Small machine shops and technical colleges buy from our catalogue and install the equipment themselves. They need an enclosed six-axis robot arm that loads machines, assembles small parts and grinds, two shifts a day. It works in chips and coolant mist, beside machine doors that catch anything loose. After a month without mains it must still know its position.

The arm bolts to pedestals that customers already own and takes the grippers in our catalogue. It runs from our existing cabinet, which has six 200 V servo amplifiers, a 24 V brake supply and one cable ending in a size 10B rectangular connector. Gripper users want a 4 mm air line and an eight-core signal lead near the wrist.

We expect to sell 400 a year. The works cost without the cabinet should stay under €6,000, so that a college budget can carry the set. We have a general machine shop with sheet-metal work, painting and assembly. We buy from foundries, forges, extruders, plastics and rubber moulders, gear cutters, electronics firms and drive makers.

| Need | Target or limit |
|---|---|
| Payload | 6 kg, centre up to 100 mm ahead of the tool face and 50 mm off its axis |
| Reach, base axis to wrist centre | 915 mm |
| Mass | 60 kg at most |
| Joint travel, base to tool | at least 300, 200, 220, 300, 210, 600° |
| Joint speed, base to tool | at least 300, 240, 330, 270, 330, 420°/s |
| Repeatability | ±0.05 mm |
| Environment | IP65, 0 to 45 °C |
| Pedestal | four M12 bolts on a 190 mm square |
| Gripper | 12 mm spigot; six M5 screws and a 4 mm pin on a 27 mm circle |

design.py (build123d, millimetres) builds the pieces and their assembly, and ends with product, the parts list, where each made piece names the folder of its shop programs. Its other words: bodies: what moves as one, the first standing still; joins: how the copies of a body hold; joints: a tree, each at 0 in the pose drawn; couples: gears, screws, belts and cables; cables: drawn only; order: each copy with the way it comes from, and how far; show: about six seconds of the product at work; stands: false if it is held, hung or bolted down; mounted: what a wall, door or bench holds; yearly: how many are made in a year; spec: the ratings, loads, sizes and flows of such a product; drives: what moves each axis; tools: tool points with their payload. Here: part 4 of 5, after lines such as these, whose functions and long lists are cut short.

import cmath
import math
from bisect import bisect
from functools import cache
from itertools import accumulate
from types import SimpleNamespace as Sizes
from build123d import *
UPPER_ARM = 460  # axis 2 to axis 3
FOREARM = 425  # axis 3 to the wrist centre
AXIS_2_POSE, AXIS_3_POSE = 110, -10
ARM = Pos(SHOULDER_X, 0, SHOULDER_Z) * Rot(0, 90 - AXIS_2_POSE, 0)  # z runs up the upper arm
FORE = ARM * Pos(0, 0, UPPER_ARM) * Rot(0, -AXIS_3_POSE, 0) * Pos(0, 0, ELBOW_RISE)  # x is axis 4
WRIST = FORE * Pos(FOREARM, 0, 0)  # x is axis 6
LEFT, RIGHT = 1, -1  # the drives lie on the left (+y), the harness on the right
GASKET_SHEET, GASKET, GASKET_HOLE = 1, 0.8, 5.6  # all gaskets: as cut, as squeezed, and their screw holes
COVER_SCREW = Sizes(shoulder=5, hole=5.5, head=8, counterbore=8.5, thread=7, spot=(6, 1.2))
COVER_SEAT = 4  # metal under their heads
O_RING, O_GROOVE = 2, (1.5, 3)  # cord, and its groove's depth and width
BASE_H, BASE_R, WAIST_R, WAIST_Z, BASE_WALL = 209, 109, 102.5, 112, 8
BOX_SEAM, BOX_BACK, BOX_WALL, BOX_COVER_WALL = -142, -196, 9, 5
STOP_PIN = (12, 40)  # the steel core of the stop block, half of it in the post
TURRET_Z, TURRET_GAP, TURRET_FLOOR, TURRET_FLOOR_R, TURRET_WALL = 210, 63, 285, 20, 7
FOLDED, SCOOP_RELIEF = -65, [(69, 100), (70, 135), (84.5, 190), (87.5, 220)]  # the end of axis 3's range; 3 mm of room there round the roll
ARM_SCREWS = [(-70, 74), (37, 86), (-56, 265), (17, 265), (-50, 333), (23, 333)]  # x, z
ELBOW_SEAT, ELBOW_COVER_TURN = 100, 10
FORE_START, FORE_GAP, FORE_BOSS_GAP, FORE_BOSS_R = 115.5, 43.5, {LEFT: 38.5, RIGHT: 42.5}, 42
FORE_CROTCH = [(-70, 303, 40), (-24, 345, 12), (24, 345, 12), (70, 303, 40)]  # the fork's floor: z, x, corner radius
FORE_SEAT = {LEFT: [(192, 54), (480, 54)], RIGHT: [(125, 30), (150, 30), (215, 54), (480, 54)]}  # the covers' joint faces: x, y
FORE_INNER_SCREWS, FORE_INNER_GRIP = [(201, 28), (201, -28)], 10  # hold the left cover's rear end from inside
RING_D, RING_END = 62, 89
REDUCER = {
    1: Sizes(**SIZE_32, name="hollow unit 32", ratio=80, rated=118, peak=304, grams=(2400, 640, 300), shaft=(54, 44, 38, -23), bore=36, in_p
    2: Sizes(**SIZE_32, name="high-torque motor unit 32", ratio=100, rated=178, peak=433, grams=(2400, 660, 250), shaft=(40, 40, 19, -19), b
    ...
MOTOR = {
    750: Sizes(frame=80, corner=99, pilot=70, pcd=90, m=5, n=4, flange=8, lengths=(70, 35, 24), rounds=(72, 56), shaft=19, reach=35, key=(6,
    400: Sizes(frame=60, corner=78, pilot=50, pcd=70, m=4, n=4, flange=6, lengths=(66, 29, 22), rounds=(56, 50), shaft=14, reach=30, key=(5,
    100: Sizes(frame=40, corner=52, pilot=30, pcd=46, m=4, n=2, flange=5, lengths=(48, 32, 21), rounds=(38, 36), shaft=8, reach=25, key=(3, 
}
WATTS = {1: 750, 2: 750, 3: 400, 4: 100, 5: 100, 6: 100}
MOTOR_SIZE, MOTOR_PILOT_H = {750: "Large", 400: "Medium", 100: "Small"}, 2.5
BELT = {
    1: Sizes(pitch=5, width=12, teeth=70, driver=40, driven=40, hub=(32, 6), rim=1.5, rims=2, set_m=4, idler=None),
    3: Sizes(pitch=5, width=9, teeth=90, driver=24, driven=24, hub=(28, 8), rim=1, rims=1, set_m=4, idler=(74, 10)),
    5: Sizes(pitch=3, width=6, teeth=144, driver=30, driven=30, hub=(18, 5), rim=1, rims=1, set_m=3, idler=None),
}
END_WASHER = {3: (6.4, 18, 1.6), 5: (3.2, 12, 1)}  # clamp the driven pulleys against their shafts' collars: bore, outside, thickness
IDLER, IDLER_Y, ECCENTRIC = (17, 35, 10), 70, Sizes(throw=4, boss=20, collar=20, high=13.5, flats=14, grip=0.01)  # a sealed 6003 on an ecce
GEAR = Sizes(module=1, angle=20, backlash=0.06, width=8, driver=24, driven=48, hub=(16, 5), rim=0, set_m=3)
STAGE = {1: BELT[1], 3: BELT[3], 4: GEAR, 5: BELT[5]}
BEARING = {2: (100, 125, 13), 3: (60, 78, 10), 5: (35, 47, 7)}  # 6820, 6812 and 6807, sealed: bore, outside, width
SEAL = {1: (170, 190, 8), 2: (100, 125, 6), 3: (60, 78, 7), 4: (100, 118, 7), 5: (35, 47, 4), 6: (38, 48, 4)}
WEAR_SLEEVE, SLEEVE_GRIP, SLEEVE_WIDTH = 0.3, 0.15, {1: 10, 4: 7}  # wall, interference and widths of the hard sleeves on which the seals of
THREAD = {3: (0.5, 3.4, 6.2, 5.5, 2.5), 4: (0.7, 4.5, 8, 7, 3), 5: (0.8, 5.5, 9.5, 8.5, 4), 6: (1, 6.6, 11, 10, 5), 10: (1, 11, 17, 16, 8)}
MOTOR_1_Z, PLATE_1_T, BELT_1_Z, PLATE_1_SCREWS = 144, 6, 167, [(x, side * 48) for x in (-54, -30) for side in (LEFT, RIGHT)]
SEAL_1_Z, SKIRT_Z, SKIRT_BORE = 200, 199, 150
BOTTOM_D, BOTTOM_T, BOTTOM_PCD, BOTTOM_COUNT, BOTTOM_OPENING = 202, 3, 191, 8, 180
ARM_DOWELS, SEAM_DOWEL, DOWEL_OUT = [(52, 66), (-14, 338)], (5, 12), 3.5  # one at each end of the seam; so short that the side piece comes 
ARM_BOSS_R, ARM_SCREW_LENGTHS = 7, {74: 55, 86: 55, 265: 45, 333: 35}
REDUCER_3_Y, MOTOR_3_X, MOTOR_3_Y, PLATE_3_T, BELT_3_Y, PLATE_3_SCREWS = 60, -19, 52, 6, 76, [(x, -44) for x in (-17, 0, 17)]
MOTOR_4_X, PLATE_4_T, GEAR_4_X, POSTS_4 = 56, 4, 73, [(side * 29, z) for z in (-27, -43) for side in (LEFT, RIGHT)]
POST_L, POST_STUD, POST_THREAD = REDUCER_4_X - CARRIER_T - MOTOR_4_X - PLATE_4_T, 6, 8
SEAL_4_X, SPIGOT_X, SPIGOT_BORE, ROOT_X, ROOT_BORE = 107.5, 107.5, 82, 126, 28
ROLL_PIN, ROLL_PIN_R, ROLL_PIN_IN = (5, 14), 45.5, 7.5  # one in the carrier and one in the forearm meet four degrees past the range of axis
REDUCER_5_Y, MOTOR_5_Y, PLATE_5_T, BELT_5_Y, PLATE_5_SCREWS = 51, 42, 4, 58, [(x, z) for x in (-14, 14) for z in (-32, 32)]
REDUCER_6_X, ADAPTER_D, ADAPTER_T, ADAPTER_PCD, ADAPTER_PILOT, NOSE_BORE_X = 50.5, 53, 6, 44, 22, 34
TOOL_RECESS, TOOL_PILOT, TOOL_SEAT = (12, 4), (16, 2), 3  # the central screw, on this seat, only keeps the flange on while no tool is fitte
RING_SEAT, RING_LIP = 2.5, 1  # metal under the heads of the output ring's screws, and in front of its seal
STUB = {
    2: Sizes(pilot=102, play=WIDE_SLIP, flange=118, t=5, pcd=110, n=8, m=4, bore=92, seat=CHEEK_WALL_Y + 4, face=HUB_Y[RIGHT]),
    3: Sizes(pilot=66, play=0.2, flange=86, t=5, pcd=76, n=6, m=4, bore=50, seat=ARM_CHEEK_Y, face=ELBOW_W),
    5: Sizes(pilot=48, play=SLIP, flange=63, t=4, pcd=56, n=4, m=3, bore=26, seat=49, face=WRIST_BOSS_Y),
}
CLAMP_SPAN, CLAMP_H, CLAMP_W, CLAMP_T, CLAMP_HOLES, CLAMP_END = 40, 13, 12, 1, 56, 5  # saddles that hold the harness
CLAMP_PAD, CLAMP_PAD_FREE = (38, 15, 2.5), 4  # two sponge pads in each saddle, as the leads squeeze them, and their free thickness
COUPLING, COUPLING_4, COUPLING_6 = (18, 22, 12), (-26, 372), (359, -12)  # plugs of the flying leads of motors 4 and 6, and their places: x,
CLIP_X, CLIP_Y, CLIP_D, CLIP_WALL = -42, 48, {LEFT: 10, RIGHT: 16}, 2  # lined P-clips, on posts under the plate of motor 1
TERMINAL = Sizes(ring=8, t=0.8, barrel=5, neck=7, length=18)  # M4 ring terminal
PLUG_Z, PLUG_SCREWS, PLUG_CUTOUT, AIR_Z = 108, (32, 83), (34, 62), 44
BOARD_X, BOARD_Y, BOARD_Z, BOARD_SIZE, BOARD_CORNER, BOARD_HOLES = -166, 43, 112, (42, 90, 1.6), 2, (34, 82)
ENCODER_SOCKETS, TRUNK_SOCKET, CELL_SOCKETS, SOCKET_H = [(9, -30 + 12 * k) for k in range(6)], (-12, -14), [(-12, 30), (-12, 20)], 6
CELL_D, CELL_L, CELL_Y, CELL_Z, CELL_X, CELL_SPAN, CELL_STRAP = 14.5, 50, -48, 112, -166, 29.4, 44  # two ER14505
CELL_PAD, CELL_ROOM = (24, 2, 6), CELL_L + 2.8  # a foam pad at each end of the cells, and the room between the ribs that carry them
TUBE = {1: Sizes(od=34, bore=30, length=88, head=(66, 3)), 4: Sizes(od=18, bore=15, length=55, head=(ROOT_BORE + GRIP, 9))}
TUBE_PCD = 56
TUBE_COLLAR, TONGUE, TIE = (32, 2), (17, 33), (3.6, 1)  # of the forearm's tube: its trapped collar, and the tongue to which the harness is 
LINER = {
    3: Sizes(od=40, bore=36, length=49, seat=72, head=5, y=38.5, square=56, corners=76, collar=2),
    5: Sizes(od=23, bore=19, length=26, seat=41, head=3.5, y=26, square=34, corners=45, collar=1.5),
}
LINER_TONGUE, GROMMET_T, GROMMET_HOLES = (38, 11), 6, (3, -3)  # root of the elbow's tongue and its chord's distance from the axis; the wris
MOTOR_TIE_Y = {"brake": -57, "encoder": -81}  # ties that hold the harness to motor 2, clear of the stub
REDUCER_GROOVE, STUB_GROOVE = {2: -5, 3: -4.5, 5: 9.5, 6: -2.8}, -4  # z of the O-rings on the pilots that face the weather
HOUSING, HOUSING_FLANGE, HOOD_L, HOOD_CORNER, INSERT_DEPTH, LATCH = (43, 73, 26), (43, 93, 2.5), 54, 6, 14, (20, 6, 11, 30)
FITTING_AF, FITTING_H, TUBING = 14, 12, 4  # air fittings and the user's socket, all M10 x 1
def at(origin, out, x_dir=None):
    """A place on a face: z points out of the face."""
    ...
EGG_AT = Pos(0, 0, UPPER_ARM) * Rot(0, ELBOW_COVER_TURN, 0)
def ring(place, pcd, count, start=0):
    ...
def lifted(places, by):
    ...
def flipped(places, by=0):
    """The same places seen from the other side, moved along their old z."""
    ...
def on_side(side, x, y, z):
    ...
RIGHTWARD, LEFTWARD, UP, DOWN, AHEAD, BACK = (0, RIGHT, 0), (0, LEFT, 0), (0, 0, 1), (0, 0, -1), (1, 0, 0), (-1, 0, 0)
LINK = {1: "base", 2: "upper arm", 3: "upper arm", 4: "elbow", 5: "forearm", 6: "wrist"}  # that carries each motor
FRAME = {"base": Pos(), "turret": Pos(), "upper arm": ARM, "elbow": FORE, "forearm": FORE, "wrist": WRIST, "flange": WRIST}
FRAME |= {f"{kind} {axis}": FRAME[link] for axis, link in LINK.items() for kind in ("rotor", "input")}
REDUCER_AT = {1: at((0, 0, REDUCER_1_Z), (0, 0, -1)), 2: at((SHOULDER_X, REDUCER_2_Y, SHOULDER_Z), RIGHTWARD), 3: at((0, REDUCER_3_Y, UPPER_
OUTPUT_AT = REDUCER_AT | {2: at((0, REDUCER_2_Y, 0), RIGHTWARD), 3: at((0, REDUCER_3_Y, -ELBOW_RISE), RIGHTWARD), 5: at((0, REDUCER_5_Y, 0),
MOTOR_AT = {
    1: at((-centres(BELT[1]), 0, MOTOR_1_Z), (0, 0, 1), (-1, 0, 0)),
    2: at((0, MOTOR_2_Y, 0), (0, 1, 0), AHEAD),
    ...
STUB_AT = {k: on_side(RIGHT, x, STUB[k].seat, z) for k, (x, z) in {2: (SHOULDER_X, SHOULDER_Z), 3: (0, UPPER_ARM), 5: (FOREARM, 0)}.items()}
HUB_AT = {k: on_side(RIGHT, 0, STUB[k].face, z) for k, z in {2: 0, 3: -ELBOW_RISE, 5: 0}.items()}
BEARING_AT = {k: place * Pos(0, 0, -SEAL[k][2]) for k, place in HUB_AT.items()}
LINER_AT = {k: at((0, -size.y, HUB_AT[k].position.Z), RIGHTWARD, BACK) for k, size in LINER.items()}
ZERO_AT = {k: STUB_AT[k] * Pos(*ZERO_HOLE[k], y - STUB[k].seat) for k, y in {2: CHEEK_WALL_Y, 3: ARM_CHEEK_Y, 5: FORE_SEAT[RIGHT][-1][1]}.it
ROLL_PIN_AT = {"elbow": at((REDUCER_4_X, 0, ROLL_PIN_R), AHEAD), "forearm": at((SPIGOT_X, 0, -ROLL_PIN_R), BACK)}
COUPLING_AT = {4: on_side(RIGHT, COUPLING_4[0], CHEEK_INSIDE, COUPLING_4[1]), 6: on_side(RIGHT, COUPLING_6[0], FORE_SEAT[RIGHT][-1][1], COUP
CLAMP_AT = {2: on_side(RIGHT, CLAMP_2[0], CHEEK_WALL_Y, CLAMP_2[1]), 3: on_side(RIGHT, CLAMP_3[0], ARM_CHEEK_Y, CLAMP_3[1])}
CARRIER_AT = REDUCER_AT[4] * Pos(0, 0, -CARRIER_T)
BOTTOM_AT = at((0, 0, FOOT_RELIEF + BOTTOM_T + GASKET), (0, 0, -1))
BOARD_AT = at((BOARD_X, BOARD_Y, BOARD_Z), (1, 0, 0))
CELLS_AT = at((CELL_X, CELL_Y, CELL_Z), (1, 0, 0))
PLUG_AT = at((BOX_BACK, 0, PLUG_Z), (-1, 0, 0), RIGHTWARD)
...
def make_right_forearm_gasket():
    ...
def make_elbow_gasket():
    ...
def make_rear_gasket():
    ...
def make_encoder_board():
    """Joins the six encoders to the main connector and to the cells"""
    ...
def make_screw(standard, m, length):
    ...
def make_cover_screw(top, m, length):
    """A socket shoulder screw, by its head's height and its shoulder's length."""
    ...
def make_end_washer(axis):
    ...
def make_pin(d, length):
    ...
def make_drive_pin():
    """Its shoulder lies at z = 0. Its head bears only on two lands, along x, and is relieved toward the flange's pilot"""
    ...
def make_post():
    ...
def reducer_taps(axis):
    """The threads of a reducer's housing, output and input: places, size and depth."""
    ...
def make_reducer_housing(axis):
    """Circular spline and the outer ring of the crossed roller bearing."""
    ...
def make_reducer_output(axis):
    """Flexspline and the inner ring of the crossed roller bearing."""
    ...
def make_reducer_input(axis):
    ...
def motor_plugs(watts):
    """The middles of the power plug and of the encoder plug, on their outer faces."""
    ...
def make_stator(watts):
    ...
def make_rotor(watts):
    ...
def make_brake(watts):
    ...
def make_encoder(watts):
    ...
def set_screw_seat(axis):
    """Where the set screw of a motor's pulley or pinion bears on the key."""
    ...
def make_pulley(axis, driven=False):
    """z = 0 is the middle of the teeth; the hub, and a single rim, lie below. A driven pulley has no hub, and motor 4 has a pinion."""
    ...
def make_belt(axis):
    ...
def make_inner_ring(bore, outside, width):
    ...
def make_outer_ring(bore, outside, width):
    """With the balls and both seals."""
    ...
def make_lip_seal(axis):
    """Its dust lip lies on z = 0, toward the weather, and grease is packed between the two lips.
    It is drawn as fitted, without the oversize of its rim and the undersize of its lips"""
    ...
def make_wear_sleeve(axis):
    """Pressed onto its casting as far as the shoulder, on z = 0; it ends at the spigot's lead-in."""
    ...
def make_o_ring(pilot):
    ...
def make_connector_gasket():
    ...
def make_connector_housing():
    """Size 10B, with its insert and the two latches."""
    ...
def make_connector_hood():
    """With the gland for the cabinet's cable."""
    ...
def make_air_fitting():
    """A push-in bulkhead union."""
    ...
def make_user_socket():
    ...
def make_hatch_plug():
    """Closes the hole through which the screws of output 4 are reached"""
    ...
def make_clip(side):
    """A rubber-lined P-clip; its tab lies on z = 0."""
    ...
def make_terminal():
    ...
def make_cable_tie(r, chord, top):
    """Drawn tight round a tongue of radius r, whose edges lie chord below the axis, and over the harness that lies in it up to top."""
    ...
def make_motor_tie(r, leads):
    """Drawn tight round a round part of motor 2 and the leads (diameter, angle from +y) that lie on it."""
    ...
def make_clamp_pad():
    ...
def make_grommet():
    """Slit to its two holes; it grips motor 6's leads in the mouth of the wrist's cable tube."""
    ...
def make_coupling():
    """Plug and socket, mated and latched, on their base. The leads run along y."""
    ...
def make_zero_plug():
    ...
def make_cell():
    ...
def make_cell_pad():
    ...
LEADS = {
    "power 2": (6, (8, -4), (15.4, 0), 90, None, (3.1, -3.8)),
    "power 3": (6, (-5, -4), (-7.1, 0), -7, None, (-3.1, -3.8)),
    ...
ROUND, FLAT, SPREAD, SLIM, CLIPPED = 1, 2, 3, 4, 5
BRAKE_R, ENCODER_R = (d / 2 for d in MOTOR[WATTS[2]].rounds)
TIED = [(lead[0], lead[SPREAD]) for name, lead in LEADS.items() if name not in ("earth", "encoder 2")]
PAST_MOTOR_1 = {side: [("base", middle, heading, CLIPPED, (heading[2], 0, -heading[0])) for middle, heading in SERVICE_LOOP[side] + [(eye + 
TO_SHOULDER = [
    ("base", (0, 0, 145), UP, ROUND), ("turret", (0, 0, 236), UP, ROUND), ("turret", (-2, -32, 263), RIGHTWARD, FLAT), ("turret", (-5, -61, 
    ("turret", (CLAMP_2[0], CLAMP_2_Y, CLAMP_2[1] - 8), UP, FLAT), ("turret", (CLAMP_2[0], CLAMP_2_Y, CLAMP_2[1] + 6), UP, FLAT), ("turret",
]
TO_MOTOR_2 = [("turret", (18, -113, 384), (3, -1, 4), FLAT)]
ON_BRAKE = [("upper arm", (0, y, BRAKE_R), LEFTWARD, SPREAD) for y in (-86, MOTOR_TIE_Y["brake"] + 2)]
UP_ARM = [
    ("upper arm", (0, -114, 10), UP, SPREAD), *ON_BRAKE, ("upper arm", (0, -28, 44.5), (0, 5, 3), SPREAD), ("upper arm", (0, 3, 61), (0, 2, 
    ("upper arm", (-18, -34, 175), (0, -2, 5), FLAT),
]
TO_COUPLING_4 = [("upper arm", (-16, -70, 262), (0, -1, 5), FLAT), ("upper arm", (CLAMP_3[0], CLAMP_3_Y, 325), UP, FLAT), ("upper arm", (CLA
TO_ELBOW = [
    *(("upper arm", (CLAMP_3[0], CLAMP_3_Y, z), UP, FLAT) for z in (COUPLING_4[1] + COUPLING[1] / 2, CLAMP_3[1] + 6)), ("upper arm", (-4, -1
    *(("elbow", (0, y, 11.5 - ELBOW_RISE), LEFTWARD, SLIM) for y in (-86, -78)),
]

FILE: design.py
TO_FOREARM = [
    ("elbow", (0, -42, -20), (1, 6, 1), SLIM), ("elbow", (20, -13, -6), (4, 3, 1), SLIM, (1, -2, 0)), ("elbow", (60, 0, 0), AHEAD, SLIM, RIGHTWARD), ("forearm", (148, 0, 0), AHEAD, SLIM, RIGHTWARD),
]
TO_COUPLING_6 = [("forearm", (232, -66, 0), AHEAD, SLIM, DOWN), ("forearm", (COUPLING_6[0] - COUPLING[1] / 2, -60, COUPLING_6[1]), AHEAD, SLIM, DOWN)]
# The ways that single leads take: link, point, heading. Beyond its coupling, each lead of motor 6 lies in a loop that takes up axis 5.
COUPLED_6 = lambda y, z: ("forearm", (COUPLING_6[0] + COUPLING[1] / 2, y, COUPLING_6[1] + z), AHEAD)
IN_GROMMET = lambda k: [("wrist", (-GROMMET_HOLES[k], -LINER[5].y - LINER[5].length + y, 0), LEFTWARD) for y in (0, GROMMET_T)]
OWN_WAY = {
    "power 1": [("base", (-160, 4, 60), (0, 1, -6)), ("base", (-143, 24, 34), (1, 1, 0)), ("base", (-130, 42, 60), UP), ("base", (-141, 20, 84), RIGHTWARD)],
    "encoder 1": [("base", (-140, 44, 104), UP), ("base", (-134, 24, 124), RIGHTWARD), ("base", (-132, 12, 70), DOWN)],
    "base earth": [("base", (-166, -8, 60), DOWN), ("base", (-154, 4, 34), (1, 2, 0)), ("base", (-140, 8, 64), (0, -1, 2))],
    "air": [("base", (-168, -4, 64), UP), ("base", (-156, -16, 88), (1, -1, 0))],
    "encoder 2": [("upper arm", (ENCODER_R + 1.75, y, 0), LEFTWARD) for y in (-86, -73)],
    "power 4": [("elbow", (13, -42, -33), (1, 4, -1))],
    "encoder 4": [("elbow", (-9, -39, -33), (0, 5, -1))],
    "power 6": [COUPLED_6(-62, 2), ("forearm", (410, -62, 29), AHEAD), ("forearm", (FOREARM + 3, -65, 13), DOWN), *IN_GROMMET(1)],
    "encoder 6": [COUPLED_6(-62, -3), ("forearm", (410, -62, 25), AHEAD), ("forearm", (FOREARM - 3, -65, 13), DOWN), *IN_GROMMET(0), ("wrist", (-3.5, -33, 0), LEFTWARD), ("wrist", (-15, -22, 0), BACK)],
    "bond": [COUPLED_6(-57, 6), ("forearm", (384, -57, 9), UP)],
}


def xyz(vector):
    return [round(v, 4) + 0 for v in vector]


def way_point(link, point, heading):
    place = FRAME[link] * at(point, Vector(heading), Vector(heading).cross(Vector(1, 2, 4)))
    return [link, xyz(place.position), xyz(Plane(place).z_dir)]


def in_bundle(lead, link, middle, heading, form, across=AHEAD):
    spot, heading = LEADS[lead][form], Vector(heading).normalized()
    if form == SPREAD:
        r = BRAKE_R + LEADS[lead][0] / 2
        spot = (r * math.sin(math.radians(spot)), BRAKE_R - r * math.cos(math.radians(spot)))
    normal = heading.cross(Vector(across)).normalized()
    return way_point(link, Vector(middle) + normal.cross(heading) * spot[0] + normal * spot[1], heading)


def plug(axis, which, from_end=0):
    """Where a lead enters a motor's power (0) or encoder (1) plug: from the side, or along the motor from one end."""
    spot, half = motor_plugs(WATTS[axis])[which], (7, 4)[which]
    sunk = MOTOR[WATTS[axis]].plug[0] / 2 - 0.5
    place = MOTOR_AT[axis] * (at((spot.X - sunk, 0, spot.Z + from_end * half), (0, 0, -from_end)) if from_end else at(spot, BACK))
    return way_point(LINK[axis], place.position, Plane(place).z_dir)


def socket(spot, heading=AHEAD):
    return way_point("base", (BOARD_AT * Pos(*spot, BOARD_SIZE[2] + SOCKET_H)).position, heading)


def contact(y, z, heading=AHEAD):
    return way_point("base", (BOX_BACK + INSERT_DEPTH, y, PLUG_Z + z), heading)


def terminal(link):
    end = STUD_AT[link] * at((TERMINAL.length, 0, TERMINAL.barrel / 2), BACK)
    return way_point(link, end.position, Plane(end).z_dir)


def harness():
    """Each lead's diameter, colour and way. A lead that passes a coupling is two, which end on its faces."""
    own = lambda name: [way_point(*station) for station in OWN_WAY.get(name, [])]
    run = lambda lead, stations: [in_bundle(lead, *station) for station in stations]
    from_base = lambda lead, side, stations: run(lead, PAST_MOTOR_1[side] + TO_SHOULDER + stations)
    from_contact = lambda lead: contact(2 * LEADS[lead][CLIPPED][1] - 2, 12 - 2 * LEADS[lead][CLIPPED][0])
    outlet = lambda k: way_point("forearm", (USER_AT[k] * Pos(0, 0, -FITTING_H)).position, UP)
    to_4, to_5 = UP_ARM + TO_COUPLING_4, UP_ARM + TO_COUPLING_4 + TO_ELBOW + TO_FOREARM
    yield 6, "orange", [contact(4, -24), *own("power 1"), plug(1, 0)]
    yield 3.5, "green", [socket(ENCODER_SOCKETS[0]), *own("encoder 1"), plug(1, 1)]
    for which, (kind, colour, side) in enumerate((("power", "orange", RIGHT), ("encoder", "green", LEFT))):
        for axis, stations in {2: TO_MOTOR_2 + ON_BRAKE * (1 - which), 3: UP_ARM, 4: to_4, 5: to_5, 6: to_5 + TO_COUPLING_6}.items():
            lead = f"{kind} {axis}"
            points = [socket(ENCODER_SOCKETS[axis - 1]) if which else from_contact(lead), *from_base(lead, side, stations)]
            if axis in COUPLING_AT:
                yield LEADS[lead][0], colour, points
                points = run(lead, TO_ELBOW) if axis == 4 else []
            last = [] if lead == "encoder 2" else [plug(axis, which, {2: -1, 4: which, 6: which}.get(axis, 0))]
            yield LEADS[lead][0], colour, points + own(lead) + last
    yield LEADS["user"][0], "grey", [from_contact("user"), *from_base("user", RIGHT, to_5), outlet(1)]
    yield TUBING, "blue", [way_point("base", (BOX_BACK + FITTING_H, 0, AIR_Z), AHEAD), *own("air"), *from_base("air", RIGHT, to_5)[1:], outlet(0)]
    yield LEADS["earth"][0], "yellow", [contact(-11, -24), *own("base earth"), terminal("base")]
    yield LEADS["earth"][0], "yellow", [from_contact("earth"), *run("earth", PAST_MOTOR_1[RIGHT] + TO_SHOULDER[:4]), terminal("turret")]
    for points in ([contact(12, -12), *from_base("bond", LEFT, to_4)], run("bond", TO_ELBOW + TO_FOREARM + TO_COUPLING_6), [*own("bond"), terminal("forearm")]):
        yield LEADS["bond"][0], "yellow", points
    yield 5, "green", [socket(TRUNK_SOCKET), way_point("base", (-138, 17.5, 116), (0, -3, 4)), contact(4, 26, BACK)]
    for side, spot in zip((RIGHT, LEFT), CELL_SOCKETS):
        end = (CELLS_AT * Pos(side * CELL_D / 2, CELL_L / 2, CELL_D / 2 + 2)).position
        yield 2, "red", [way_point("base", end, UP), way_point("base", (-142, 0, end.Z + 17 - 3 * side), LEFTWARD), socket(spot, BACK)]


# ================================================================ screws
# All but the earth screws go in with medium thread locker, which also seals the few threads that pass through a wall. Cover screws take 1.5 N m.
def on(frame, places):
    return [frame * place for place in places]


def cap(body, m, length, places, standard="ISO4762"):
    """Screws of one job: the body that carries them, and their seats in that link's frame."""
    return Sizes(body=body, size=(standard, m, length), places=on(FRAME[body], places))


def motor_screws(axis, length):
    return cap(LINK[axis], MOTOR[WATTS[axis]].m, length, flipped(motor_holes(WATTS[axis], MOTOR_AT[axis]), -MOTOR[WATTS[axis]].flange))


def set_screw(body, axis, length, pulley):
    return cap(body, STAGE[axis].set_m, length, [pulley * set_screw_seat(axis) * Pos(0, 0, length)], "ISO4026")


def hollow_pulley_screws(axis, length):
    return cap(f"input {axis}", REDUCER[axis].in_m, length, ring(PULLEY_AT[axis] * Pos(0, 0, hollow_pulley_face(axis)[1]), REDUCER[axis].in_pcd, 4, 45))


def output_screws(body, axis, length):
    return cap(body, REDUCER[axis].out_m, length, lifted(output_holes(axis), OUTPUT_GRIP[axis]))


def stub_screws(body, axis, length):
    return cap(body, STUB[axis].m, length, lifted(stub_holes(axis), STUB[axis].t))


def cover_screws(body, holes, grip=COVER_SEAT, head=4):
    """Shoulder screws through a wall of that grip and its gasket."""
    job = cap(body, 4, round(grip + GASKET + COVER_SCREW.spot[1]), lifted(holes, GASKET + grip), None)
    job.head = head
    return job


def end_screw(axis, length, standard):
    return cap(f"input {axis}", REDUCER[axis].in_m, length, lifted([END_AT[axis]], END_WASHER[axis][2]), standard)


END_AT = {axis: flipped([DRIVEN_AT[axis]], -tooth_width(BELT[axis]) / 2 - BELT[axis].rim)[0] for axis in END_WASHER}
TUBE_AT = {1: REDUCER_AT[1] * Pos(0, 0, -REDUCER[1].depth) * Rot(180, 0, 0), 4: REDUCER_AT[4] * Pos(0, 0, REDUCER[4].out_z)}
TOOL_AT = REDUCER_AT[6] * Pos(0, 0, REDUCER[6].out_z)
SCREWS = {
    "Cable tube screw": cap("turret", 3, 8, ring(TUBE_AT[1] * Pos(0, 0, TUBE[1].head[1]), TUBE_PCD, 4)),
    "Reducer 1 screw": cap("turret", 5, 20, lifted(flange_holes(1), REDUCER[1].flange)),
    "Output 1 screw": output_screws("base", 1, 22),
    "Base pulley screw": hollow_pulley_screws(1, 25),
    "Motor 1 screw": motor_screws(1, 14),
    "Motor 1 set screw": set_screw("rotor 1", 1, 4, DRIVER_AT[1]),
    "Plate 1 screw": cap("base", 5, 16, lifted(PLATE_1_HOLES, PLATE_1_T)),
    "Clip screw": cap("base", 4, 8, lifted(list(CLIP_AT.values()), CLIP_WALL)),
    "Base earth screw": cap("base", 4, 8, lifted([STUD_AT["base"]], TERMINAL.t)),
    "Turret earth screw": cap("turret", 4, 8, lifted([STUD_AT["turret"]], TERMINAL.t)),
    "Forearm earth screw": cap("forearm", 4, 8, lifted([STUD_AT["forearm"]], TERMINAL.t)),
    "Reducer 2 screw": cap("turret", 5, 18, REDUCER_2_SEATS),
    "Output 2 screw": output_screws("upper arm", 2, 20),
    "Motor 2 screw": motor_screws(2, 16),
    "Shoulder stub screw": stub_screws("turret", 2, 12),
    "Turret clamp screw": cap("turret", 4, 8, lifted(CLAMP_SCREWS[2], CLAMP_T)),
    "Reducer 3 screw": cap("upper arm", 4, 18, lifted(flange_holes(3), REDUCER[3].flange)),
    "Input 3 screw": end_screw(3, 12, "ISO4762"),
    "Idler screw": cap("upper arm", 5, 20, lifted([IDLER_HOLE], ECCENTRIC.high)),
    "Motor 3 screw": motor_screws(3, 12),
    "Motor 3 set screw": set_screw("rotor 3", 3, 5, DRIVER_AT[3]),
    "Plate 3 screw": cap("upper arm", 5, 14, lifted(PLATE_3_HOLES, PLATE_3_T)),
    "Output 3 screw": output_screws("elbow", 3, 16),
    "Lower seam screw": cap("upper arm", 6, ARM_SCREW_LENGTHS[ARM_SCREWS[0][1]], SEAM_SEATS[:2]),
    "Middle seam screw": cap("upper arm", 6, ARM_SCREW_LENGTHS[ARM_SCREWS[2][1]], SEAM_SEATS[2:4]),
    "Upper seam screw": cap("upper arm", 6, ARM_SCREW_LENGTHS[ARM_SCREWS[4][1]], SEAM_SEATS[4:]),
    "Lug screw": cap("upper arm", 4, 8, [LUG_SEAT]),
    "Elbow stub screw": stub_screws("upper arm", 3, 12),
    "Arm clamp screw": cap("upper arm", 4, 6, lifted(CLAMP_SCREWS[3], CLAMP_T)),
    "Reducer 4 screw": cap("elbow", 3, 16, lifted(flange_holes(4), REDUCER[4].flange)),
    "Forearm gear screw": hollow_pulley_screws(4, 16),
    "Motor 4 screw": motor_screws(4, 10),
    "Motor 4 set screw": set_screw("rotor 4", 4, 3, DRIVER_AT[4]),
    "Plate 4 screw": cap("elbow", 4, 10, lifted(POST_4_HOLES, POST_L + PLATE_4_T)),
    "Carrier screw": cap("elbow", 4, 12, CARRIER_SEATS),
    "Output 4 screw": output_screws("forearm", 4, 16),
    "Reducer 5 screw": cap("forearm", 3, 12, flipped(flange_holes(5))),
    "Input 5 screw": end_screw(5, 8, "ISO7380"),
    "Output 5 screw": output_screws("wrist", 5, 12),
    "Wrist stub screw": stub_screws("forearm", 5, 10),
    "Motor 5 screw": motor_screws(5, 10),
    "Motor 5 set screw": set_screw("rotor 5", 5, 4, DRIVER_AT[5]),
    "Plate 5 screw": cap("forearm", 4, 12, lifted(PLATE_5_HOLES, PLATE_5_T)),
    "Adapter screw": cap("wrist", 3, 8, flipped(ring(MOTOR_AT[6], ADAPTER_PCD, 4), ADAPTER_T / 2)),
    "Motor 6 screw": motor_screws(6, 10),
    "Output ring screw": cap("wrist", 3, 14, lifted(flange_holes(6), REDUCER[6].flange + RING_SEAT)),
    "Tool flange screw": cap("flange", 5, 12, [TOOL_AT * Pos(0, 0, TOOL_SEAT)]),
    "Board screw": cap("base", 3, 8, lifted(grid(BOARD_AT, BOARD_HOLES), BOARD_SIZE[2])),
    "Cell strap screw": cap("base", 4, 8, lifted(ring(CELLS_AT, CELL_STRAP, 2), CLAMP_T)),
    "Connector screw": cap("base", 4, 10, lifted(grid(HOUSING_AT, PLUG_SCREWS), HOUSING_FLANGE[2]), "ISO7380"),
    "Rear cover screw": cover_screws("base", BOX_HOLES),
    "Bottom plate screw": cover_screws("base", BOTTOM_HOLES, BOTTOM_T, 2.2),
    "Left shoulder cover screw": cover_screws("turret", SHOULDER_HOLES[LEFT]),
    "Right shoulder cover screw": cover_screws("turret", SHOULDER_HOLES[RIGHT]),
    "Left elbow cover screw": cover_screws("upper arm", EGG_HOLES[LEFT]),
    "Right elbow cover screw": cover_screws("upper arm", EGG_HOLES[RIGHT]),
    "Left forearm cover screw": cover_screws("forearm", FORE_HOLES[LEFT]),
    "Inner cover screw": cover_screws("forearm", flipped(FORE_INNER_HOLES, GASKET), FORE_INNER_GRIP),
    "Right forearm cover screw": cover_screws("forearm", FORE_HOLES[RIGHT]),
}


def screws(name):
    job = SCREWS[name]
    return on_each(job.places, make_screw(*job.size) if job.size[0] else make_cover_screw(job.head, *job.size[1:]))


def on_each(places, piece):
    return [place * piece for place in places]


def stub_ring(axis, seat):
    d, z = stub_grooves(axis)[seat]
    return Pos(0, 0, z) * make_o_ring(d)


def motors(watts, places=MOTOR_AT):
    return [FRAME[LINK[axis]] * places[axis] for axis in WATTS if WATTS[axis] == watts]


ELBOW_COVER_AT = [ARM * EGG_AT * Rot(0, 0, turn) * Pos(0, ELBOW_SEAT + GASKET, 0) for turn in (0, 180)]
SEAL_AT = {1: at((0, 0, SEAL_1_Z + SEAL[1][2]), DOWN), 4: FORE * at((SEAL_4_X + SEAL[4][2], 0, 0), BACK), 6: WRIST * at((RING_END - RING_LIP, 0, 0), BACK)}
SEAL_AT |= {axis: FRAME[link] * HUB_AT[axis] * Rot(180, 0, 0) for axis, link in zip(STUB, ("upper arm", "elbow", "wrist"))}
CLAMPS = [CLAMP_AT[2], ARM * CLAMP_AT[3]]
HATCH_AT = FORE * at((FORE_CROTCH[1][1], 0, 0), AHEAD)

if __name__ == "__main__":
    assembly = Compound(children=[
        Pos() * make_base(),  # Base-1
        Pos() * make_rear_cover(),  # Rear cover-1
        at((BOX_SEAM - GASKET_SHEET, 0, 0), AHEAD) * make_rear_gasket(),  # Rear gasket-1
        BOTTOM_AT * Pos(0, 0, GASKET) * make_bottom_plate(),  # Bottom plate-1
        BOTTOM_AT * make_bottom_gasket(),  # Bottom gasket-1
        STOP_AT * make_stop_block(),  # Stop block-1
        STOP_AT * Pos(0, 0, -STOP_PIN[1] / 2) * make_pin(*STOP_PIN),  # Stop pin-1
        *on_each([FRAME[link] * place for link, place in STUD_AT.items()], make_terminal()),  # Earth terminal
        CLIP_AT[LEFT] * make_clip(LEFT),  # Small clip-1
        CLIP_AT[RIGHT] * make_clip(RIGHT),  # Large clip-1
        PLUG_AT * make_connector_gasket(),  # Connector gasket-1
        HOUSING_AT * make_connector_housing(),  # Connector housing-1
        HOUSING_AT * make_connector_hood(),  # Connector hood-1
        *on_each([AIR_AT, FORE * USER_AT[0]], make_air_fitting()),  # Air fitting
        BOARD_AT * make_encoder_board(),  # Encoder board-1
        *on_each([CELLS_AT * Pos(side * CELL_D / 2, 0, CELL_D / 2) * Rot(90, 0, 0) for side in (LEFT, RIGHT)], make_cell()),  # Cell
        *on_each([CELLS_AT * Rot(0, 0, turn) * Pos(0, CELL_ROOM / 2, 0) for turn in (0, 180)], make_cell_pad()),  # Cell pad
        CELLS_AT * make_cell_strap(),  # Cell strap-1
        SEAL_AT[1] * make_lip_seal(1),  # Turret seal-1
        MOTOR_AT[1] * make_base_motor_plate(),  # Base motor plate-1
        DRIVER_AT[1] * make_pulley(1),  # Motor 1 pulley-1
        BELT_AT[1] * make_belt(1),  # Belt 1-1
        PULLEY_AT[1] * make_base_pulley(),  # Base pulley-1
        REDUCER_AT[1] * make_reducer_housing(1),  # Reducer 1 housing-1
        OUTPUT_AT[1] * make_reducer_output(1),  # Reducer 1 output-1
        INPUT_AT[1] * make_reducer_input(1),  # Reducer 1 input-1
        TUBE_AT[1] * make_base_cable_tube(),  # Base cable tube-1
        Pos() * make_turret(),  # Turret-1
        at((0, 0, TURRET_Z), DOWN) * make_wear_sleeve(1),  # Turret wear sleeve-1
        Pos() * make_left_shoulder_cover(),  # Left shoulder cover-1
        Pos() * make_right_shoulder_cover(),  # Right shoulder cover-1
        sided(LEFT, UP) * make_left_shoulder_gasket(),  # Left shoulder gasket-1
        sided(RIGHT, UP) * make_right_shoulder_gasket(),  # Right shoulder gasket-1
        REDUCER_AT[2] * make_reducer_housing(2),  # Reducer 2 housing-1
        ARM * OUTPUT_AT[2] * make_reducer_output(2),  # Reducer 2 output-1
        ARM * INPUT_AT[2] * make_reducer_input(2),  # Reducer 2 input-1
        STUB_AT[2] * make_shoulder_stub(),  # Shoulder stub-1
        ARM * BEARING_AT[2] * make_inner_ring(*BEARING[2]),  # Shoulder bearing inner ring-1
        ARM * BEARING_AT[2] * make_outer_ring(*BEARING[2]),  # Shoulder bearing outer ring-1
        SEAL_AT[2] * make_lip_seal(2),  # Shoulder seal-1
        *on_each(CLAMPS, make_harness_clamp()),  # Harness clamp
        *on_each(CLAMPS + lifted(CLAMPS, CLAMP_H - CLAMP_PAD[2]), make_clamp_pad()),  # Clamp pad
        ARM * on_side(RIGHT, 0, -MOTOR_TIE_Y["brake"], 0) * make_motor_tie(BRAKE_R, TIED),  # Brake tie-1
        ARM * on_side(RIGHT, 0, -MOTOR_TIE_Y["encoder"], 0) * make_motor_tie(ENCODER_R, [(LEADS["encoder 2"][0], 90)]),  # Encoder tie-1
        *on_each([ZERO_AT[2], ARM * ZERO_AT[3], FORE * ZERO_AT[5]], make_zero_plug()),  # Mastering plug
        *on_each([ARM * COUPLING_AT[4], FORE * COUPLING_AT[6]], make_coupling()),  # Lead coupling
        ARM * make_upper_arm_body(),  # Upper arm body-1
        ARM * make_upper_arm_side_piece(),  # Upper arm side piece-1
        *on_each(on(ARM, lifted(SEAM_DOWELS, DOWEL_OUT - SEAM_DOWEL[1])), make_pin(*SEAM_DOWEL)),  # Seam dowel
        *on_each(ELBOW_COVER_AT, make_elbow_cover()),  # Elbow cover
        *on_each([place * at((0, GASKET_SHEET - GASKET, 0), RIGHTWARD) for place in ELBOW_COVER_AT], make_elbow_gasket()),  # Elbow gasket
        ARM * MOTOR_AT[3] * make_arm_motor_plate(),  # Arm motor plate-1
        ARM * DRIVER_AT[3] * make_pulley(3),  # Elbow pulley-1
        ARM * DRIVEN_AT[3] * make_pulley(3, driven=True),  # Input 3 pulley-1
        ARM * END_AT[3] * make_end_washer(3),  # Input 3 washer-1
        ARM * ECCENTRIC_AT * make_idler_eccentric(),  # Idler eccentric-1
        ARM * IDLER_AT * make_inner_ring(*IDLER),  # Idler inner ring-1
        ARM * IDLER_AT * make_outer_ring(*IDLER),  # Idler outer ring-1
        ARM * BELT_AT[3] * make_belt(3),  # Belt 3-1
        ARM * REDUCER_AT[3] * make_reducer_housing(3),  # Reducer 3 housing-1
        FORE * OUTPUT_AT[3] * make_reducer_output(3),  # Reducer 3 output-1
        ARM * INPUT_AT[3] * make_reducer_input(3),  # Reducer 3 input-1

        ARM * STUB_AT[3] * make_elbow_stub(),  # Elbow stub-1
        FORE * BEARING_AT[3] * make_inner_ring(*BEARING[3]),  # Elbow bearing inner ring-1
        FORE * BEARING_AT[3] * make_outer_ring(*BEARING[3]),  # Elbow bearing outer ring-1
        SEAL_AT[3] * make_lip_seal(3),  # Elbow seal-1
        FORE * make_elbow_housing(),  # Elbow housing-1
        FORE * LINER_AT[3] * make_elbow_cable_tube(),  # Elbow cable tube-1
        FORE * LINER_AT[3] * Pos(0, 0, LINER[3].length - 5) * make_cable_tie(LINER[3].od / 2, LINER_TONGUE[1], -4),  # Elbow cable tie-1
        *on_each(on(FORE, lifted(ROLL_PIN_AT.values(), -ROLL_PIN_IN)), make_pin(*ROLL_PIN)),  # Roll stop pin
        FORE * CARRIER_AT * make_carrier(),  # Carrier-1
        *on_each([*on(FORE, POST_4_HOLES), *CLIP_POSTS.values()], make_post()),  # Post
        FORE * MOTOR_AT[4] * make_elbow_motor_plate(),  # Elbow motor plate-1
        FORE * DRIVER_AT[4] * make_pulley(4),  # Motor 4 pinion-1
        FORE * PULLEY_AT[4] * make_forearm_gear(),  # Forearm gear-1
        FORE * REDUCER_AT[4] * make_reducer_housing(4),  # Reducer 4 housing-1
        FORE * OUTPUT_AT[4] * make_reducer_output(4),  # Reducer 4 output-1
        FORE * INPUT_AT[4] * make_reducer_input(4),  # Reducer 4 input-1
        SEAL_AT[4] * make_lip_seal(4),  # Forearm seal-1
        FORE * make_forearm(),  # Forearm-1
        FORE * at((FORE_START, 0, 0), BACK) * make_wear_sleeve(4),  # Forearm wear sleeve-1
        FORE * TUBE_AT[4] * make_forearm_cable_tube(),  # Forearm cable tube-1
        FORE * TUBE_AT[4] * Pos(0, 0, TONGUE[1] - 5) * make_cable_tie(TUBE[4].od / 2, 0, 6.3),  # Cable tie-1
        HATCH_AT * make_hatch_plug(),  # Hatch plug-1
        FORE * USER_AT[1] * make_user_socket(),  # User socket-1
        FORE * make_left_forearm_cover(),  # Left forearm cover-1
        FORE * make_right_forearm_cover(),  # Right forearm cover-1
        FORE * on_side(LEFT, 0, FORE_SEAT[LEFT][0][1], 0) * make_left_forearm_gasket(),  # Left forearm gasket-1
        FORE * sided(RIGHT, AHEAD) * make_right_forearm_gasket(),  # Right forearm gasket-1
        FORE * MOTOR_AT[5] * make_forearm_motor_plate(),  # Forearm motor plate-1
        FORE * DRIVER_AT[5] * make_pulley(5),  # Wrist pulley-1
        FORE * DRIVEN_AT[5] * make_pulley(5, driven=True),  # Input 5 pulley-1
        FORE * END_AT[5] * make_end_washer(5),  # Input 5 washer-1
        FORE * BELT_AT[5] * make_belt(5),  # Belt 5-1
        FORE * REDUCER_AT[5] * make_reducer_housing(5),  # Reducer 5 housing-1
        WRIST * OUTPUT_AT[5] * make_reducer_output(5),  # Reducer 5 output-1
        FORE * INPUT_AT[5] * make_reducer_input(5),  # Reducer 5 input-1
        FORE * STUB_AT[5] * make_wrist_stub(),  # Wrist stub-1
        WRIST * BEARING_AT[5] * make_inner_ring(*BEARING[5]),  # Wrist bearing inner ring-1
        WRIST * BEARING_AT[5] * make_outer_ring(*BEARING[5]),  # Wrist bearing outer ring-1
        SEAL_AT[5] * make_lip_seal(5),  # Wrist seal-1
        WRIST * make_wrist_body(),  # Wrist body-1
        WRIST * LINER_AT[5] * make_wrist_cable_tube(),  # Wrist cable tube-1
        WRIST * LINER_AT[5] * Pos(0, 0, LINER[5].length) * make_grommet(),  # Wrist grommet-1
        WRIST * MOTOR_AT[6] * make_motor_adapter(),  # Motor adapter-1
        WRIST * REDUCER_AT[6] * make_reducer_housing(6),  # Reducer 6 housing-1
        WRIST * OUTPUT_AT[6] * make_reducer_output(6),  # Reducer 6 output-1
        WRIST * INPUT_AT[6] * make_reducer_input(6),  # Reducer 6 input-1
        WRIST * REDUCER_AT[6] * make_output_ring(),  # Output ring-1
        SEAL_AT[6] * make_lip_seal(6),  # Flange seal-1
        WRIST * TOOL_AT * make_tool_flange(),  # Tool flange-1
        WRIST * TOOL_AT * Pos(0, REDUCER[6].out_pcd / 2, 0) * make_drive_pin(),  # Drive pin-1
        REDUCER_AT[2] * Pos(0, 0, REDUCER_GROOVE[2]) * make_o_ring(REDUCER[2].body),  # Reducer 2 sealing ring-1
        ARM * REDUCER_AT[3] * Pos(0, 0, REDUCER_GROOVE[3]) * make_o_ring(REDUCER[3].body),  # Reducer 3 sealing ring-1
        FORE * REDUCER_AT[5] * Pos(0, 0, REDUCER_GROOVE[5]) * make_o_ring(REDUCER[5].body),  # Reducer 5 sealing ring-1
        WRIST * REDUCER_AT[6] * Pos(0, 0, REDUCER_GROOVE[6]) * make_o_ring(REDUCER[6].body),  # Reducer 6 sealing ring-1
        STUB_AT[2] * stub_ring(2, "stub"),  # Shoulder stub sealing ring-1
        STUB_AT[2] * stub_ring(2, "journal"),  # Shoulder journal sealing ring-1
        ARM * STUB_AT[3] * stub_ring(3, "stub"),  # Elbow stub sealing ring-1
        ARM * STUB_AT[3] * stub_ring(3, "journal"),  # Elbow journal sealing ring-1
        FORE * STUB_AT[5] * stub_ring(5, "stub"),  # Wrist stub sealing ring-1
        FORE * STUB_AT[5] * stub_ring(5, "journal"),  # Wrist journal sealing ring-1
        *on_each(motors(750), make_stator(750)),  # Large motor stator
        *on_each(motors(750, ROTOR_AT), make_rotor(750)),  # Large motor rotor
        *on_each(motors(750), make_brake(750)),  # Large motor brake
        *on_each(motors(750), make_encoder(750)),  # Large motor encoder
        *on_each(motors(400), make_stator(400)),  # Medium motor stator
        *on_each(motors(400, ROTOR_AT), make_rotor(400)),  # Medium motor rotor
        *on_each(motors(400), make_brake(400)),  # Medium motor brake
        *on_each(motors(400), make_encoder(400)),  # Medium motor encoder
        *on_each(motors(100), make_stator(100)),  # Small motor stator
        *on_each(motors(100, ROTOR_AT), make_rotor(100)),  # Small motor rotor
        *on_each(motors(100), make_brake(100)),  # Small motor brake
        *on_each(motors(100), make_encoder(100)),  # Small motor encoder
        *screws("Cable tube screw"),  # Cable tube screw
        *screws("Reducer 1 screw"),  # Reducer 1 screw
        *screws("Output 1 screw"),  # Output 1 screw
        *screws("Base pulley screw"),  # Base pulley screw
        *screws("Motor 1 screw"),  # Motor 1 screw
        *screws("Motor 1 set screw"),  # Motor 1 set screw
        *screws("Plate 1 screw"),  # Plate 1 screw
        *screws("Clip screw"),  # Clip screw
        *screws("Base earth screw"),  # Base earth screw
        *screws("Turret earth screw"),  # Turret earth screw
        *screws("Forearm earth screw"),  # Forearm earth screw
        *screws("Reducer 2 screw"),  # Reducer 2 screw
        *screws("Output 2 screw"),  # Output 2 screw
        *screws("Motor 2 screw"),  # Motor 2 screw
        *screws("Shoulder stub screw"),  # Shoulder stub screw
        *screws("Turret clamp screw"),  # Turret clamp screw
        *screws("Reducer 3 screw"),  # Reducer 3 screw
        *screws("Input 3 screw"),  # Input 3 screw
        *screws("Idler screw"),  # Idler screw
        *screws("Motor 3 screw"),  # Motor 3 screw
        *screws("Motor 3 set screw"),  # Motor 3 set screw
        *screws("Plate 3 screw"),  # Plate 3 screw
        *screws("Output 3 screw"),  # Output 3 screw
        *screws("Lower seam screw"),  # Lower seam screw
        *screws("Middle seam screw"),  # Middle seam screw
        *screws("Upper seam screw"),  # Upper seam screw
        *screws("Lug screw"),  # Lug screw
        *screws("Elbow stub screw"),  # Elbow stub screw
        *screws("Arm clamp screw"),  # Arm clamp screw
        *screws("Reducer 4 screw"),  # Reducer 4 screw
        *screws("Forearm gear screw"),  # Forearm gear screw
        *screws("Motor 4 screw"),  # Motor 4 screw
        *screws("Motor 4 set screw"),  # Motor 4 set screw
        *screws("Plate 4 screw"),  # Plate 4 screw
        *screws("Carrier screw"),  # Carrier screw
        *screws("Output 4 screw"),  # Output 4 screw
        *screws("Reducer 5 screw"),  # Reducer 5 screw
        *screws("Input 5 screw"),  # Input 5 screw
        *screws("Output 5 screw"),  # Output 5 screw
        *screws("Wrist stub screw"),  # Wrist stub screw
        *screws("Motor 5 screw"),  # Motor 5 screw
        *screws("Motor 5 set screw"),  # Motor 5 set screw
        *screws("Plate 5 screw"),  # Plate 5 screw
        *screws("Adapter screw"),  # Adapter screw
        *screws("Motor 6 screw"),  # Motor 6 screw
        *screws("Output ring screw"),  # Output ring screw
        *screws("Tool flange screw"),  # Tool flange screw
        *screws("Board screw"),  # Board screw
        *screws("Cell strap screw"),  # Cell strap screw
        *screws("Connector screw"),  # Connector screw
        *screws("Rear cover screw"),  # Rear cover screw
        *screws("Bottom plate screw"),  # Bottom plate screw
        *screws("Left shoulder cover screw"),  # Left shoulder cover screw
        *screws("Right shoulder cover screw"),  # Right shoulder cover screw
        *screws("Left elbow cover screw"),  # Left elbow cover screw
        *screws("Right elbow cover screw"),  # Right elbow cover screw
        *screws("Left forearm cover screw"),  # Left forearm cover screw
        *screws("Inner cover screw"),  # Inner cover screw
        *screws("Right forearm cover screw"),  # Right forearm cover screw
    ])


# ================================================================ the product
BLUE, STUB_JOINTS = "#2a66f0 paint", ("Shoulder", "Elbow", "Wrist")


def made(material, finish, *names):
    return {name: {"folder": name.lower().replace(" ", "_"), "material": material, "finish": finish} for name in names}


def bought(name, material, finish, grams, *threads, **more):
    return {"bought": name, "material": material, "finish": finish, "grams": grams, **({"threads": list(threads)} if threads else {}), **more}


def thread(place, m, depth, male=False):
    return {"male": male, "d": m, "pitch": THREAD[m][0], "from": xyz(place.position), "to": xyz((place * Pos(0, 0, -depth)).position)}


def bought_units():
    pieces = {}
    for axis, unit in REDUCER.items():
        name = f"strain wave reducer, {unit.name}, {unit.ratio} to 1, {unit.peak} N m peak and {unit.rated} rated, with crossed roller bearing, sealed"
        for part, grams, (places, m, depth) in zip(("housing", "output", "input"), unit.grams, reducer_taps(axis)):
            pieces[f"Reducer {axis} {part}"] = bought(name, "alloy steel", "ground steel", grams, *(thread(place, m, depth) for place in places))
    for watts, motor in MOTOR.items():
        name = f"AC servomotor {watts} W, 200 V, {motor.frame} frame, {motor.torque}, 24 V brake, 17-bit absolute encoder"
        for (part, material, finish), grams in zip((("stator", "steel", "black paint"), ("rotor", "steel", "ground steel"), ("brake", "steel", "dark grey paint"), ("encoder", "PBT", "red plastic")), motor.grams):
            pieces[f"{MOTOR_SIZE[watts]} motor {part}"] = bought(name, material, finish, grams)
    for (axis, stage), grams in zip(STAGE.items(), (125, 36, 32, 16)):
        bore, deep = MOTOR[WATTS[axis]].shaft, stage.hub[0] / 2 - set_screw_seat(axis).position.X
        set_thread = thread(set_screw_seat(axis) * Pos(0, 0, deep), stage.set_m, deep)
        if stage is GEAR:
            pieces[DRIVER[axis][:-2]] = bought(f"spur gear module {GEAR.module}, {GEAR.driver} teeth, {GEAR.width} wide, hardened and ground, bore {bore}, keyway", "alloy steel", "ground steel", grams, set_thread)
            continue
        name = f"timing pulley HTD {stage.pitch}M, {stage.driver} teeth, {stage.width} mm belt, bore {bore}, keyway, {('one rim', 'two rims')[stage.rims - 1]}"
        pieces[f"Belt {axis}"] = bought(f"timing belt HTD {stage.pitch}M, {stage.width} wide, endless, {stage.pitch * stage.teeth} long", "rubber", "black rubber", {3: 6, 5: 14}[stage.pitch], flexible=True)
        pieces[DRIVER[axis][:-2]] = bought(name, "aluminium 6061", "aluminium", grams, set_thread)
        if axis in END_WASHER:
            pieces[DRIVEN[axis][:-2]] = bought(name + ", no hub", "aluminium 6061", "aluminium", round(0.75 * grams))
            pieces[f"Input {axis} washer"] = bought("large washer {} x {} x {}".format(*END_WASHER[axis]), "steel", "zinc steel", {3: 2.8, 5: 0.8}[axis])
    for part, grams in (("inner", 15), ("outer", 24)):
        pieces[f"Idler {part} ring"] = bought("ball bearing 6003-2RS, {} x {} x {}".format(*IDLER), "bearing steel", "ground steel", grams)
    for (axis, size), joint, number, grams in zip(BEARING.items(), STUB_JOINTS, (6820, 6812, 6807), (310, 105, 30)):
        for part, share in (("inner", 0.4), ("outer", 0.6)):
            pieces[f"{joint} bearing {part} ring"] = bought("thin section ball bearing {}-2RS C3, {} x {} x {}".format(number, *size), "bearing steel", "ground steel", round(share * grams))
    for size, joint, grams in zip(SEAL.values(), ("Turret", "Shoulder", "Elbow", "Forearm", "Wrist", "Flange"), (70, 40, 20, 35, 5, 5)):
        pieces[f"{joint} seal"] = bought("rotary shaft seal {} x {} x {}, type AS with dust lip, nbr".format(*size), "rubber", "black rubber", grams)
    for (axis, width), joint, grams in zip(SLEEVE_WIDTH.items(), ("Turret", "Forearm"), (13, 5)):
        pieces[f"{joint} wear sleeve"] = bought(f"shaft wear sleeve {SEAL[axis][0]} x {width}, wall {WEAR_SLEEVE}, hard-coated stainless, plunge ground", "stainless steel", "ground steel", grams)
    for name, job in SCREWS.items():
        standard, m, length = job.size
        pieces[name] = {"bought": f"{standard} M{m}x{length}"} if standard else bought(
            f"socket shoulder screw M{m}, shoulder {COVER_SCREW.shoulder} x {length}, head {COVER_SCREW.head} x {job.head}, stainless", "stainless steel", "stainless steel",
            round(0.6 + 0.35 * job.head + 0.15 * length, 1), thread(Pos(0, 0, -length), m, COVER_SCREW.thread, True))
    pilots = {f"Reducer {axis}": REDUCER[axis].body for axis in REDUCER_GROOVE} | {f"{joint} {seat}": d for joint, axis in zip(STUB_JOINTS, STUB) for seat, (d, _) in stub_grooves(axis).items()}
    return pieces | {f"{name} sealing ring": {"bought": f"ORING {pilot - 2 * O_GROOVE[0]:g}x{O_RING}"} for name, pilot in pilots.items()}


def motor(axis, *parts):
    copy = sum(WATTS[k] == WATTS[axis] for k in range(1, axis + 1))
    return [f"{MOTOR_SIZE[WATTS[axis]]} motor {part}-{copy}" for part in parts or ("stator", "rotor", "brake", "encoder")]


def reducer(axis, *parts):
    return [f"Reducer {axis} {part}-1" for part in parts or ("housing", "output", "input")]


def each(name, count=None):
    return [f"{name}-{k + 1}" for k in range(count or len(SCREWS[name].places))]


def first(*names):
    return [f"{name}-1" for name in names]


FIXED = ("stator", "brake", "encoder")
DRIVER = {1: "Motor 1 pulley-1", 3: "Elbow pulley-1", 4: "Motor 4 pinion-1", 5: "Wrist pulley-1"}
DRIVEN = {1: "Base pulley-1", 3: "Input 3 pulley-1", 4: "Forearm gear-1", 5: "Input 5 pulley-1"}
BODIES = {
    "base": first("Base"),
    "turret": first("Turret", "Base cable tube", "Left shoulder cover", "Right shoulder cover", "Left shoulder gasket", "Right shoulder gasket", "Shoulder stub", "Shoulder stub sealing ring", "Shoulder journal sealing ring", "Reducer 2 sealing ring", "Shoulder bearing inner ring", "Harness clamp", "Turret wear sleeve", "Mastering plug") + ["Earth terminal-2", "Clamp pad-1", "Clamp pad-3"] + reducer(1, "housing") + reducer(2, "housing"),
    "upper arm": first("Upper arm body", "Upper arm side piece", "Shoulder bearing outer ring", "Arm motor plate", "Belt 3", "Elbow stub", "Elbow stub sealing ring", "Elbow journal sealing ring", "Reducer 3 sealing ring", "Elbow bearing inner ring", "Shoulder seal", "Brake tie", "Encoder tie", "Lead coupling", "Idler eccentric", "Idler inner ring") + ["Harness clamp-2", "Clamp pad-2", "Clamp pad-4", "Mastering plug-2"] + each("Seam dowel", 2) + each("Elbow cover", 2) + each("Elbow gasket", 2) + reducer(2, "output") + reducer(3, "housing") + motor(2, *FIXED) + motor(3, *FIXED),
    "elbow": first("Elbow housing", "Elbow bearing outer ring", "Carrier", "Elbow motor plate", "Forearm seal", "Elbow seal", "Elbow cable tube", "Elbow cable tie", "Roll stop pin") + each("Post", 4) + reducer(3, "output") + reducer(4, "housing") + motor(4, *FIXED),
    "forearm": first("Forearm", "Forearm cable tube", "Cable tie", "Hatch plug", "User socket", "Left forearm cover", "Right forearm cover", "Left forearm gasket", "Right forearm gasket", "Forearm motor plate", "Belt 5", "Wrist stub", "Wrist stub sealing ring", "Wrist journal sealing ring", "Reducer 5 sealing ring", "Wrist bearing inner ring", "Forearm wear sleeve") + ["Air fitting-2", "Roll stop pin-2", "Mastering plug-3", "Lead coupling-2", "Earth terminal-3"] + reducer(4, "output") + reducer(5, "housing") + motor(5, *FIXED),
    "wrist": first("Wrist body", "Wrist bearing outer ring", "Motor adapter", "Output ring", "Flange seal", "Reducer 6 sealing ring", "Wrist seal", "Wrist cable tube", "Wrist grommet") + reducer(5, "output") + reducer(6, "housing") + motor(6, *FIXED),
    "flange": first("Tool flange", "Drive pin") + reducer(6, "output"),
    "idler": first("Idler outer ring"),
    **{f"rotor {axis}": motor(axis, "rotor") + ([DRIVER[axis]] if axis in STAGE else reducer(axis, "input")) for axis in MOTOR_AT},
    **{f"input {axis}": reducer(axis, "input") + [DRIVEN[axis]] + first(f"Input {axis} washer") * (axis in END_WASHER) for axis in STAGE},
}
for name, job in SCREWS.items():
    BODIES[job.body] += each(name)

AXES = {
    1: (at((0, 0, BASE_H), UP), (-170, 170), 0, 337.5),
    2: (ARM * at((0, 0, 0), RIGHTWARD), (-45, 180), AXIS_2_POSE, 270),
    3: (ARM * at((0, 0, UPPER_ARM), RIGHTWARD), (FOLDED, 180), AXIS_3_POSE, 375),
    4: (FORE * REDUCER_AT[4], (-170, 170), 0, 300),
    5: (WRIST * at((0, 0, 0), RIGHTWARD), (-120, 120), 0, 375),
    6: (WRIST * TOOL_AT, (-360, 360), 0, 468),
}
CHAIN = ["base", "turret", "upper arm", "elbow", "forearm", "wrist", "flange"]


def way(place, sign=1):
    return xyz(Plane(place).z_dir * sign)


def hinge(name, on_body, moves, place, like, **more):
    return {"name": name, "type": "hinge", "on": on_body, "moves": moves, "at": xyz(place.position), "axis": way(like), **more}


def joints():
    for axis, (place, limits, pose, _) in AXES.items():
        link = LINK[axis]
        yield hinge(f"axis {axis}", CHAIN[axis - 1], CHAIN[axis], place, place, range=[limit - pose for limit in limits])
        yield hinge(f"rotor {axis}", link, f"rotor {axis}", FRAME[link] * MOTOR_AT[axis], place)
        if axis in STAGE:
            yield hinge(f"input {axis}", link, f"input {axis}", FRAME[link] * INPUT_AT[axis], place)
    yield hinge("idler", LINK[3], "idler", ARM * IDLER_AT, AXES[3][0])


def couples():
    """Motors 1 and 2 stand on the flexspline's side, which adds one to the ratio."""
    for axis, unit in REDUCER.items():
        ratio = {1: unit.ratio + 1, 2: -unit.ratio - 1}.get(axis, -unit.ratio)
        yield {"follows": f"{'input' if axis in STAGE else 'rotor'} {axis}", "drive": f"axis {axis}", "ratio": ratio, "between": reducer(axis, "input", "housing" if axis == 1 else "output"), "unit": True}
        if axis in STAGE:
            how = {"belt": f"Belt {axis}-1"} if axis in BELT else {"ratio": -GEAR.driven / GEAR.driver}
            yield {"follows": f"rotor {axis}", "drive": f"input {axis}", "between": [DRIVER[axis], DRIVEN[axis]], **how}
    yield {"follows": "idler", "drive": "input 3", "between": ["Idler outer ring-1", DRIVEN[3]], "belt": "Belt 3-1", "crossed": True}


def put(copies, direction=None, travel=0):
    return {"put": [copies] if isinstance(copies, str) else copies, **({"from": list(direction), "travel": travel} if direction else {})}


def drive(name, travel=0):
    job = SCREWS[name]
    return put(each(name), way(job.places[0]), travel or job.size[2] + 5 + (0 if job.size[0] else COVER_SCREW.thread))


def group(name, *steps):
    return {"group": name, "steps": list(steps)}


def motor_group(axis, plate):
    out = way(FRAME[LINK[axis]] * MOTOR_AT[axis])
    return group(f"motor {axis}", put(motor(axis)), put(plate, out, 45), drive(f"Motor {axis} screw"), put(DRIVER[axis], out, 35), drive(f"Motor {axis} set screw"))


def lay_belt(axis):
    """The slack belt goes in ahead of its motor, and is hooked over the motor's pulley before that reaches its seat. At the reducer it slides on from the side that has no rim."""
    return {"put": [f"Belt {axis}-1"], "in_place": "threaded"}


def driven_pulley(axis):
    """It slides into the belt with its rimless side first."""
    return [put(DRIVEN[axis], FROM_LEFT, 35), put(f"Input {axis} washer-1", FROM_LEFT, 25), drive(f"Input {axis} screw")]


def hub_parts(joint):
    """The bearing, and in front of it the lip seal."""
    return [put(first(f"{joint} bearing inner ring", f"{joint} bearing outer ring"), FROM_RIGHT, 35), put(f"{joint} seal-1", FROM_RIGHT, 35)]


def tie(name):
    return {"put": first(name), "in_place": "tied"}


def close(cover, gasket, screw, direction, travel=40):
    return [put(gasket, direction, travel), put(cover, direction, travel), drive(screw)]


FROM_LEFT, FROM_RIGHT, UP_THE_ARM = (0, LEFT, 0), (0, RIGHT, 0), way(ARM)
FRONT, REAR, TOP = way(FORE * REDUCER_AT[4]), way(FORE * REDUCER_AT[4], -1), way(FORE)
ORDER = [
    put("Base-1"),
    put("Turret seal-1", UP, 15),
    group("reducer 2", put(reducer(2)), put("Reducer 2 sealing ring-1", FROM_LEFT, 25)),
    *(group(f"{joint} stub", put(f"{joint} stub-1"), put(f"{joint} stub sealing ring-1", FROM_LEFT, 35), put(f"{joint} journal sealing ring-1", FROM_LEFT, 15)) for joint in STUB_JOINTS),
    group("turret", put(reducer(1)), put("Base cable tube-1", UP, 95), drive("Cable tube screw"), put("Turret-1", UP, 50), drive("Reducer 1 screw"), put("Turret wear sleeve-1", DOWN, 70),
          {"put": ["@reducer 2"], "path": [[0, -55, 0], [0, 0, 180]]}, drive("Reducer 2 screw")),
    put("@turret", UP, 80), drive("Output 1 screw"), put("Base pulley-1", DOWN, 190), drive("Base pulley screw"),
    motor_group(1, "Base motor plate-1"), lay_belt(1), put("@motor 1", BACK, 130), drive("Plate 1 screw"),
    put("Stop pin-1", UP, 25), put("Stop block-1", UP, 30),
    group("reducer 3", put(reducer(3)), put("Reducer 3 sealing ring-1", FROM_LEFT, 30)),
    motor_group(3, "Arm motor plate-1"),
    group("idler", put("Idler eccentric-1"), put(first("Idler inner ring", "Idler outer ring"), FROM_RIGHT, 15)),
    # The harness is laid into the open arm and plugged to motor 3 before the side piece goes on.
    group("upper arm", put("Upper arm body-1"), put("@reducer 3", FROM_RIGHT, 160), drive("Reducer 3 screw"),
          {"put": ["@idler"], "path": [[0, 2.5, 0], xyz((ARM * Pos(10, 0, 5)).position - ARM.position), [0, 35, 0]]}, drive("Idler screw"),
          lay_belt(3), put("@motor 3", FROM_RIGHT, 150), drive("Plate 3 screw"), *driven_pulley(3),
          put("Elbow housing-1", FROM_RIGHT, 130), drive("Output 3 screw"), put("Elbow cable tube-1", FROM_RIGHT, 30), *hub_parts("Elbow"),
          # The side piece is bedded on liquid gasket, which is not drawn
          put(each("Seam dowel", 2), FROM_RIGHT, 15), put("Upper arm side piece-1", FROM_RIGHT, 80), drive("Lower seam screw"), drive("Middle seam screw"), drive("Upper seam screw"), drive("Lug screw"),
          put("@Elbow stub", FROM_RIGHT, 60), drive("Elbow stub screw"), *hub_parts("Shoulder")),
    {"put": ["@upper arm"], "path": [[0, -3.5, 0], [200 * v for v in UP_THE_ARM]]}, drive("Output 2 screw"),
    # Motor 2 is plugged outside, on the slack of the shoulder's loop. A strip of film lines the shoulder seal while it passes. Motors 4 and 6 go in with flying leads, which are drawn out through the cable tubes.
    put(motor(2), FROM_RIGHT, 200), drive("Motor 2 screw"), tie("Brake tie"), tie("Encoder tie"), put("@Shoulder stub", FROM_RIGHT, 80), drive("Shoulder stub screw"),
    motor_group(4, "Elbow motor plate-1"),
    group("drive 4", put("Carrier-1"), put("Roll stop pin-1", FRONT, 15), put(reducer(4), FRONT, 30), drive("Reducer 4 screw"), put(DRIVEN[4], REAR, 10), drive("Forearm gear screw"), put(each("Post", 4), REAR, 15),
          put("@motor 4", REAR, 30), drive("Plate 4 screw")),
    put("@drive 4", FRONT, 170), drive("Carrier screw"), put("Forearm seal-1", FRONT, 15),
    group("forearm", put("Forearm-1"), put("Forearm wear sleeve-1", REAR, 15), put("Roll stop pin-2", REAR, 15), put("Forearm cable tube-1", REAR, 50), put(["Air fitting-2", "User socket-1"], TOP, 30)),
    put("@forearm", FRONT, 65), drive("Output 4 screw"), put("Hatch plug-1", FRONT, 140),
    put("Wrist body-1", FRONT, 130),
    group("reducer 5", put(reducer(5)), put("Reducer 5 sealing ring-1", FROM_RIGHT, 15)),
    put("@reducer 5", FROM_LEFT, 30), drive("Reducer 5 screw"), drive("Output 5 screw"),
    put("Wrist cable tube-1", FROM_RIGHT, 35), *hub_parts("Wrist"), put("@Wrist stub", FROM_RIGHT, 30), drive("Wrist stub screw"),
    motor_group(5, "Forearm motor plate-1"), put("@motor 5", FROM_LEFT, 120), drive("Plate 5 screw"), put("Belt 5-1", FROM_LEFT, 25), *driven_pulley(5),
    # The flange lies on the anvil while its pin is pressed in up to its shoulder, by a punch that turns its lands; no force passes through the reducer.
    group("tool flange", put("Tool flange-1"), put("Drive pin-1", REAR, 10)),
    group("drive 6", put(reducer(6)), put("Reducer 6 sealing ring-1", REAR, 10), put("Motor adapter-1", REAR, 10), drive("Adapter screw"), put(motor(6), REAR, 30), drive("Motor 6 screw"),
          put("@tool flange", FRONT, 10), drive("Tool flange screw")),
    put("@drive 6", FRONT, 130),
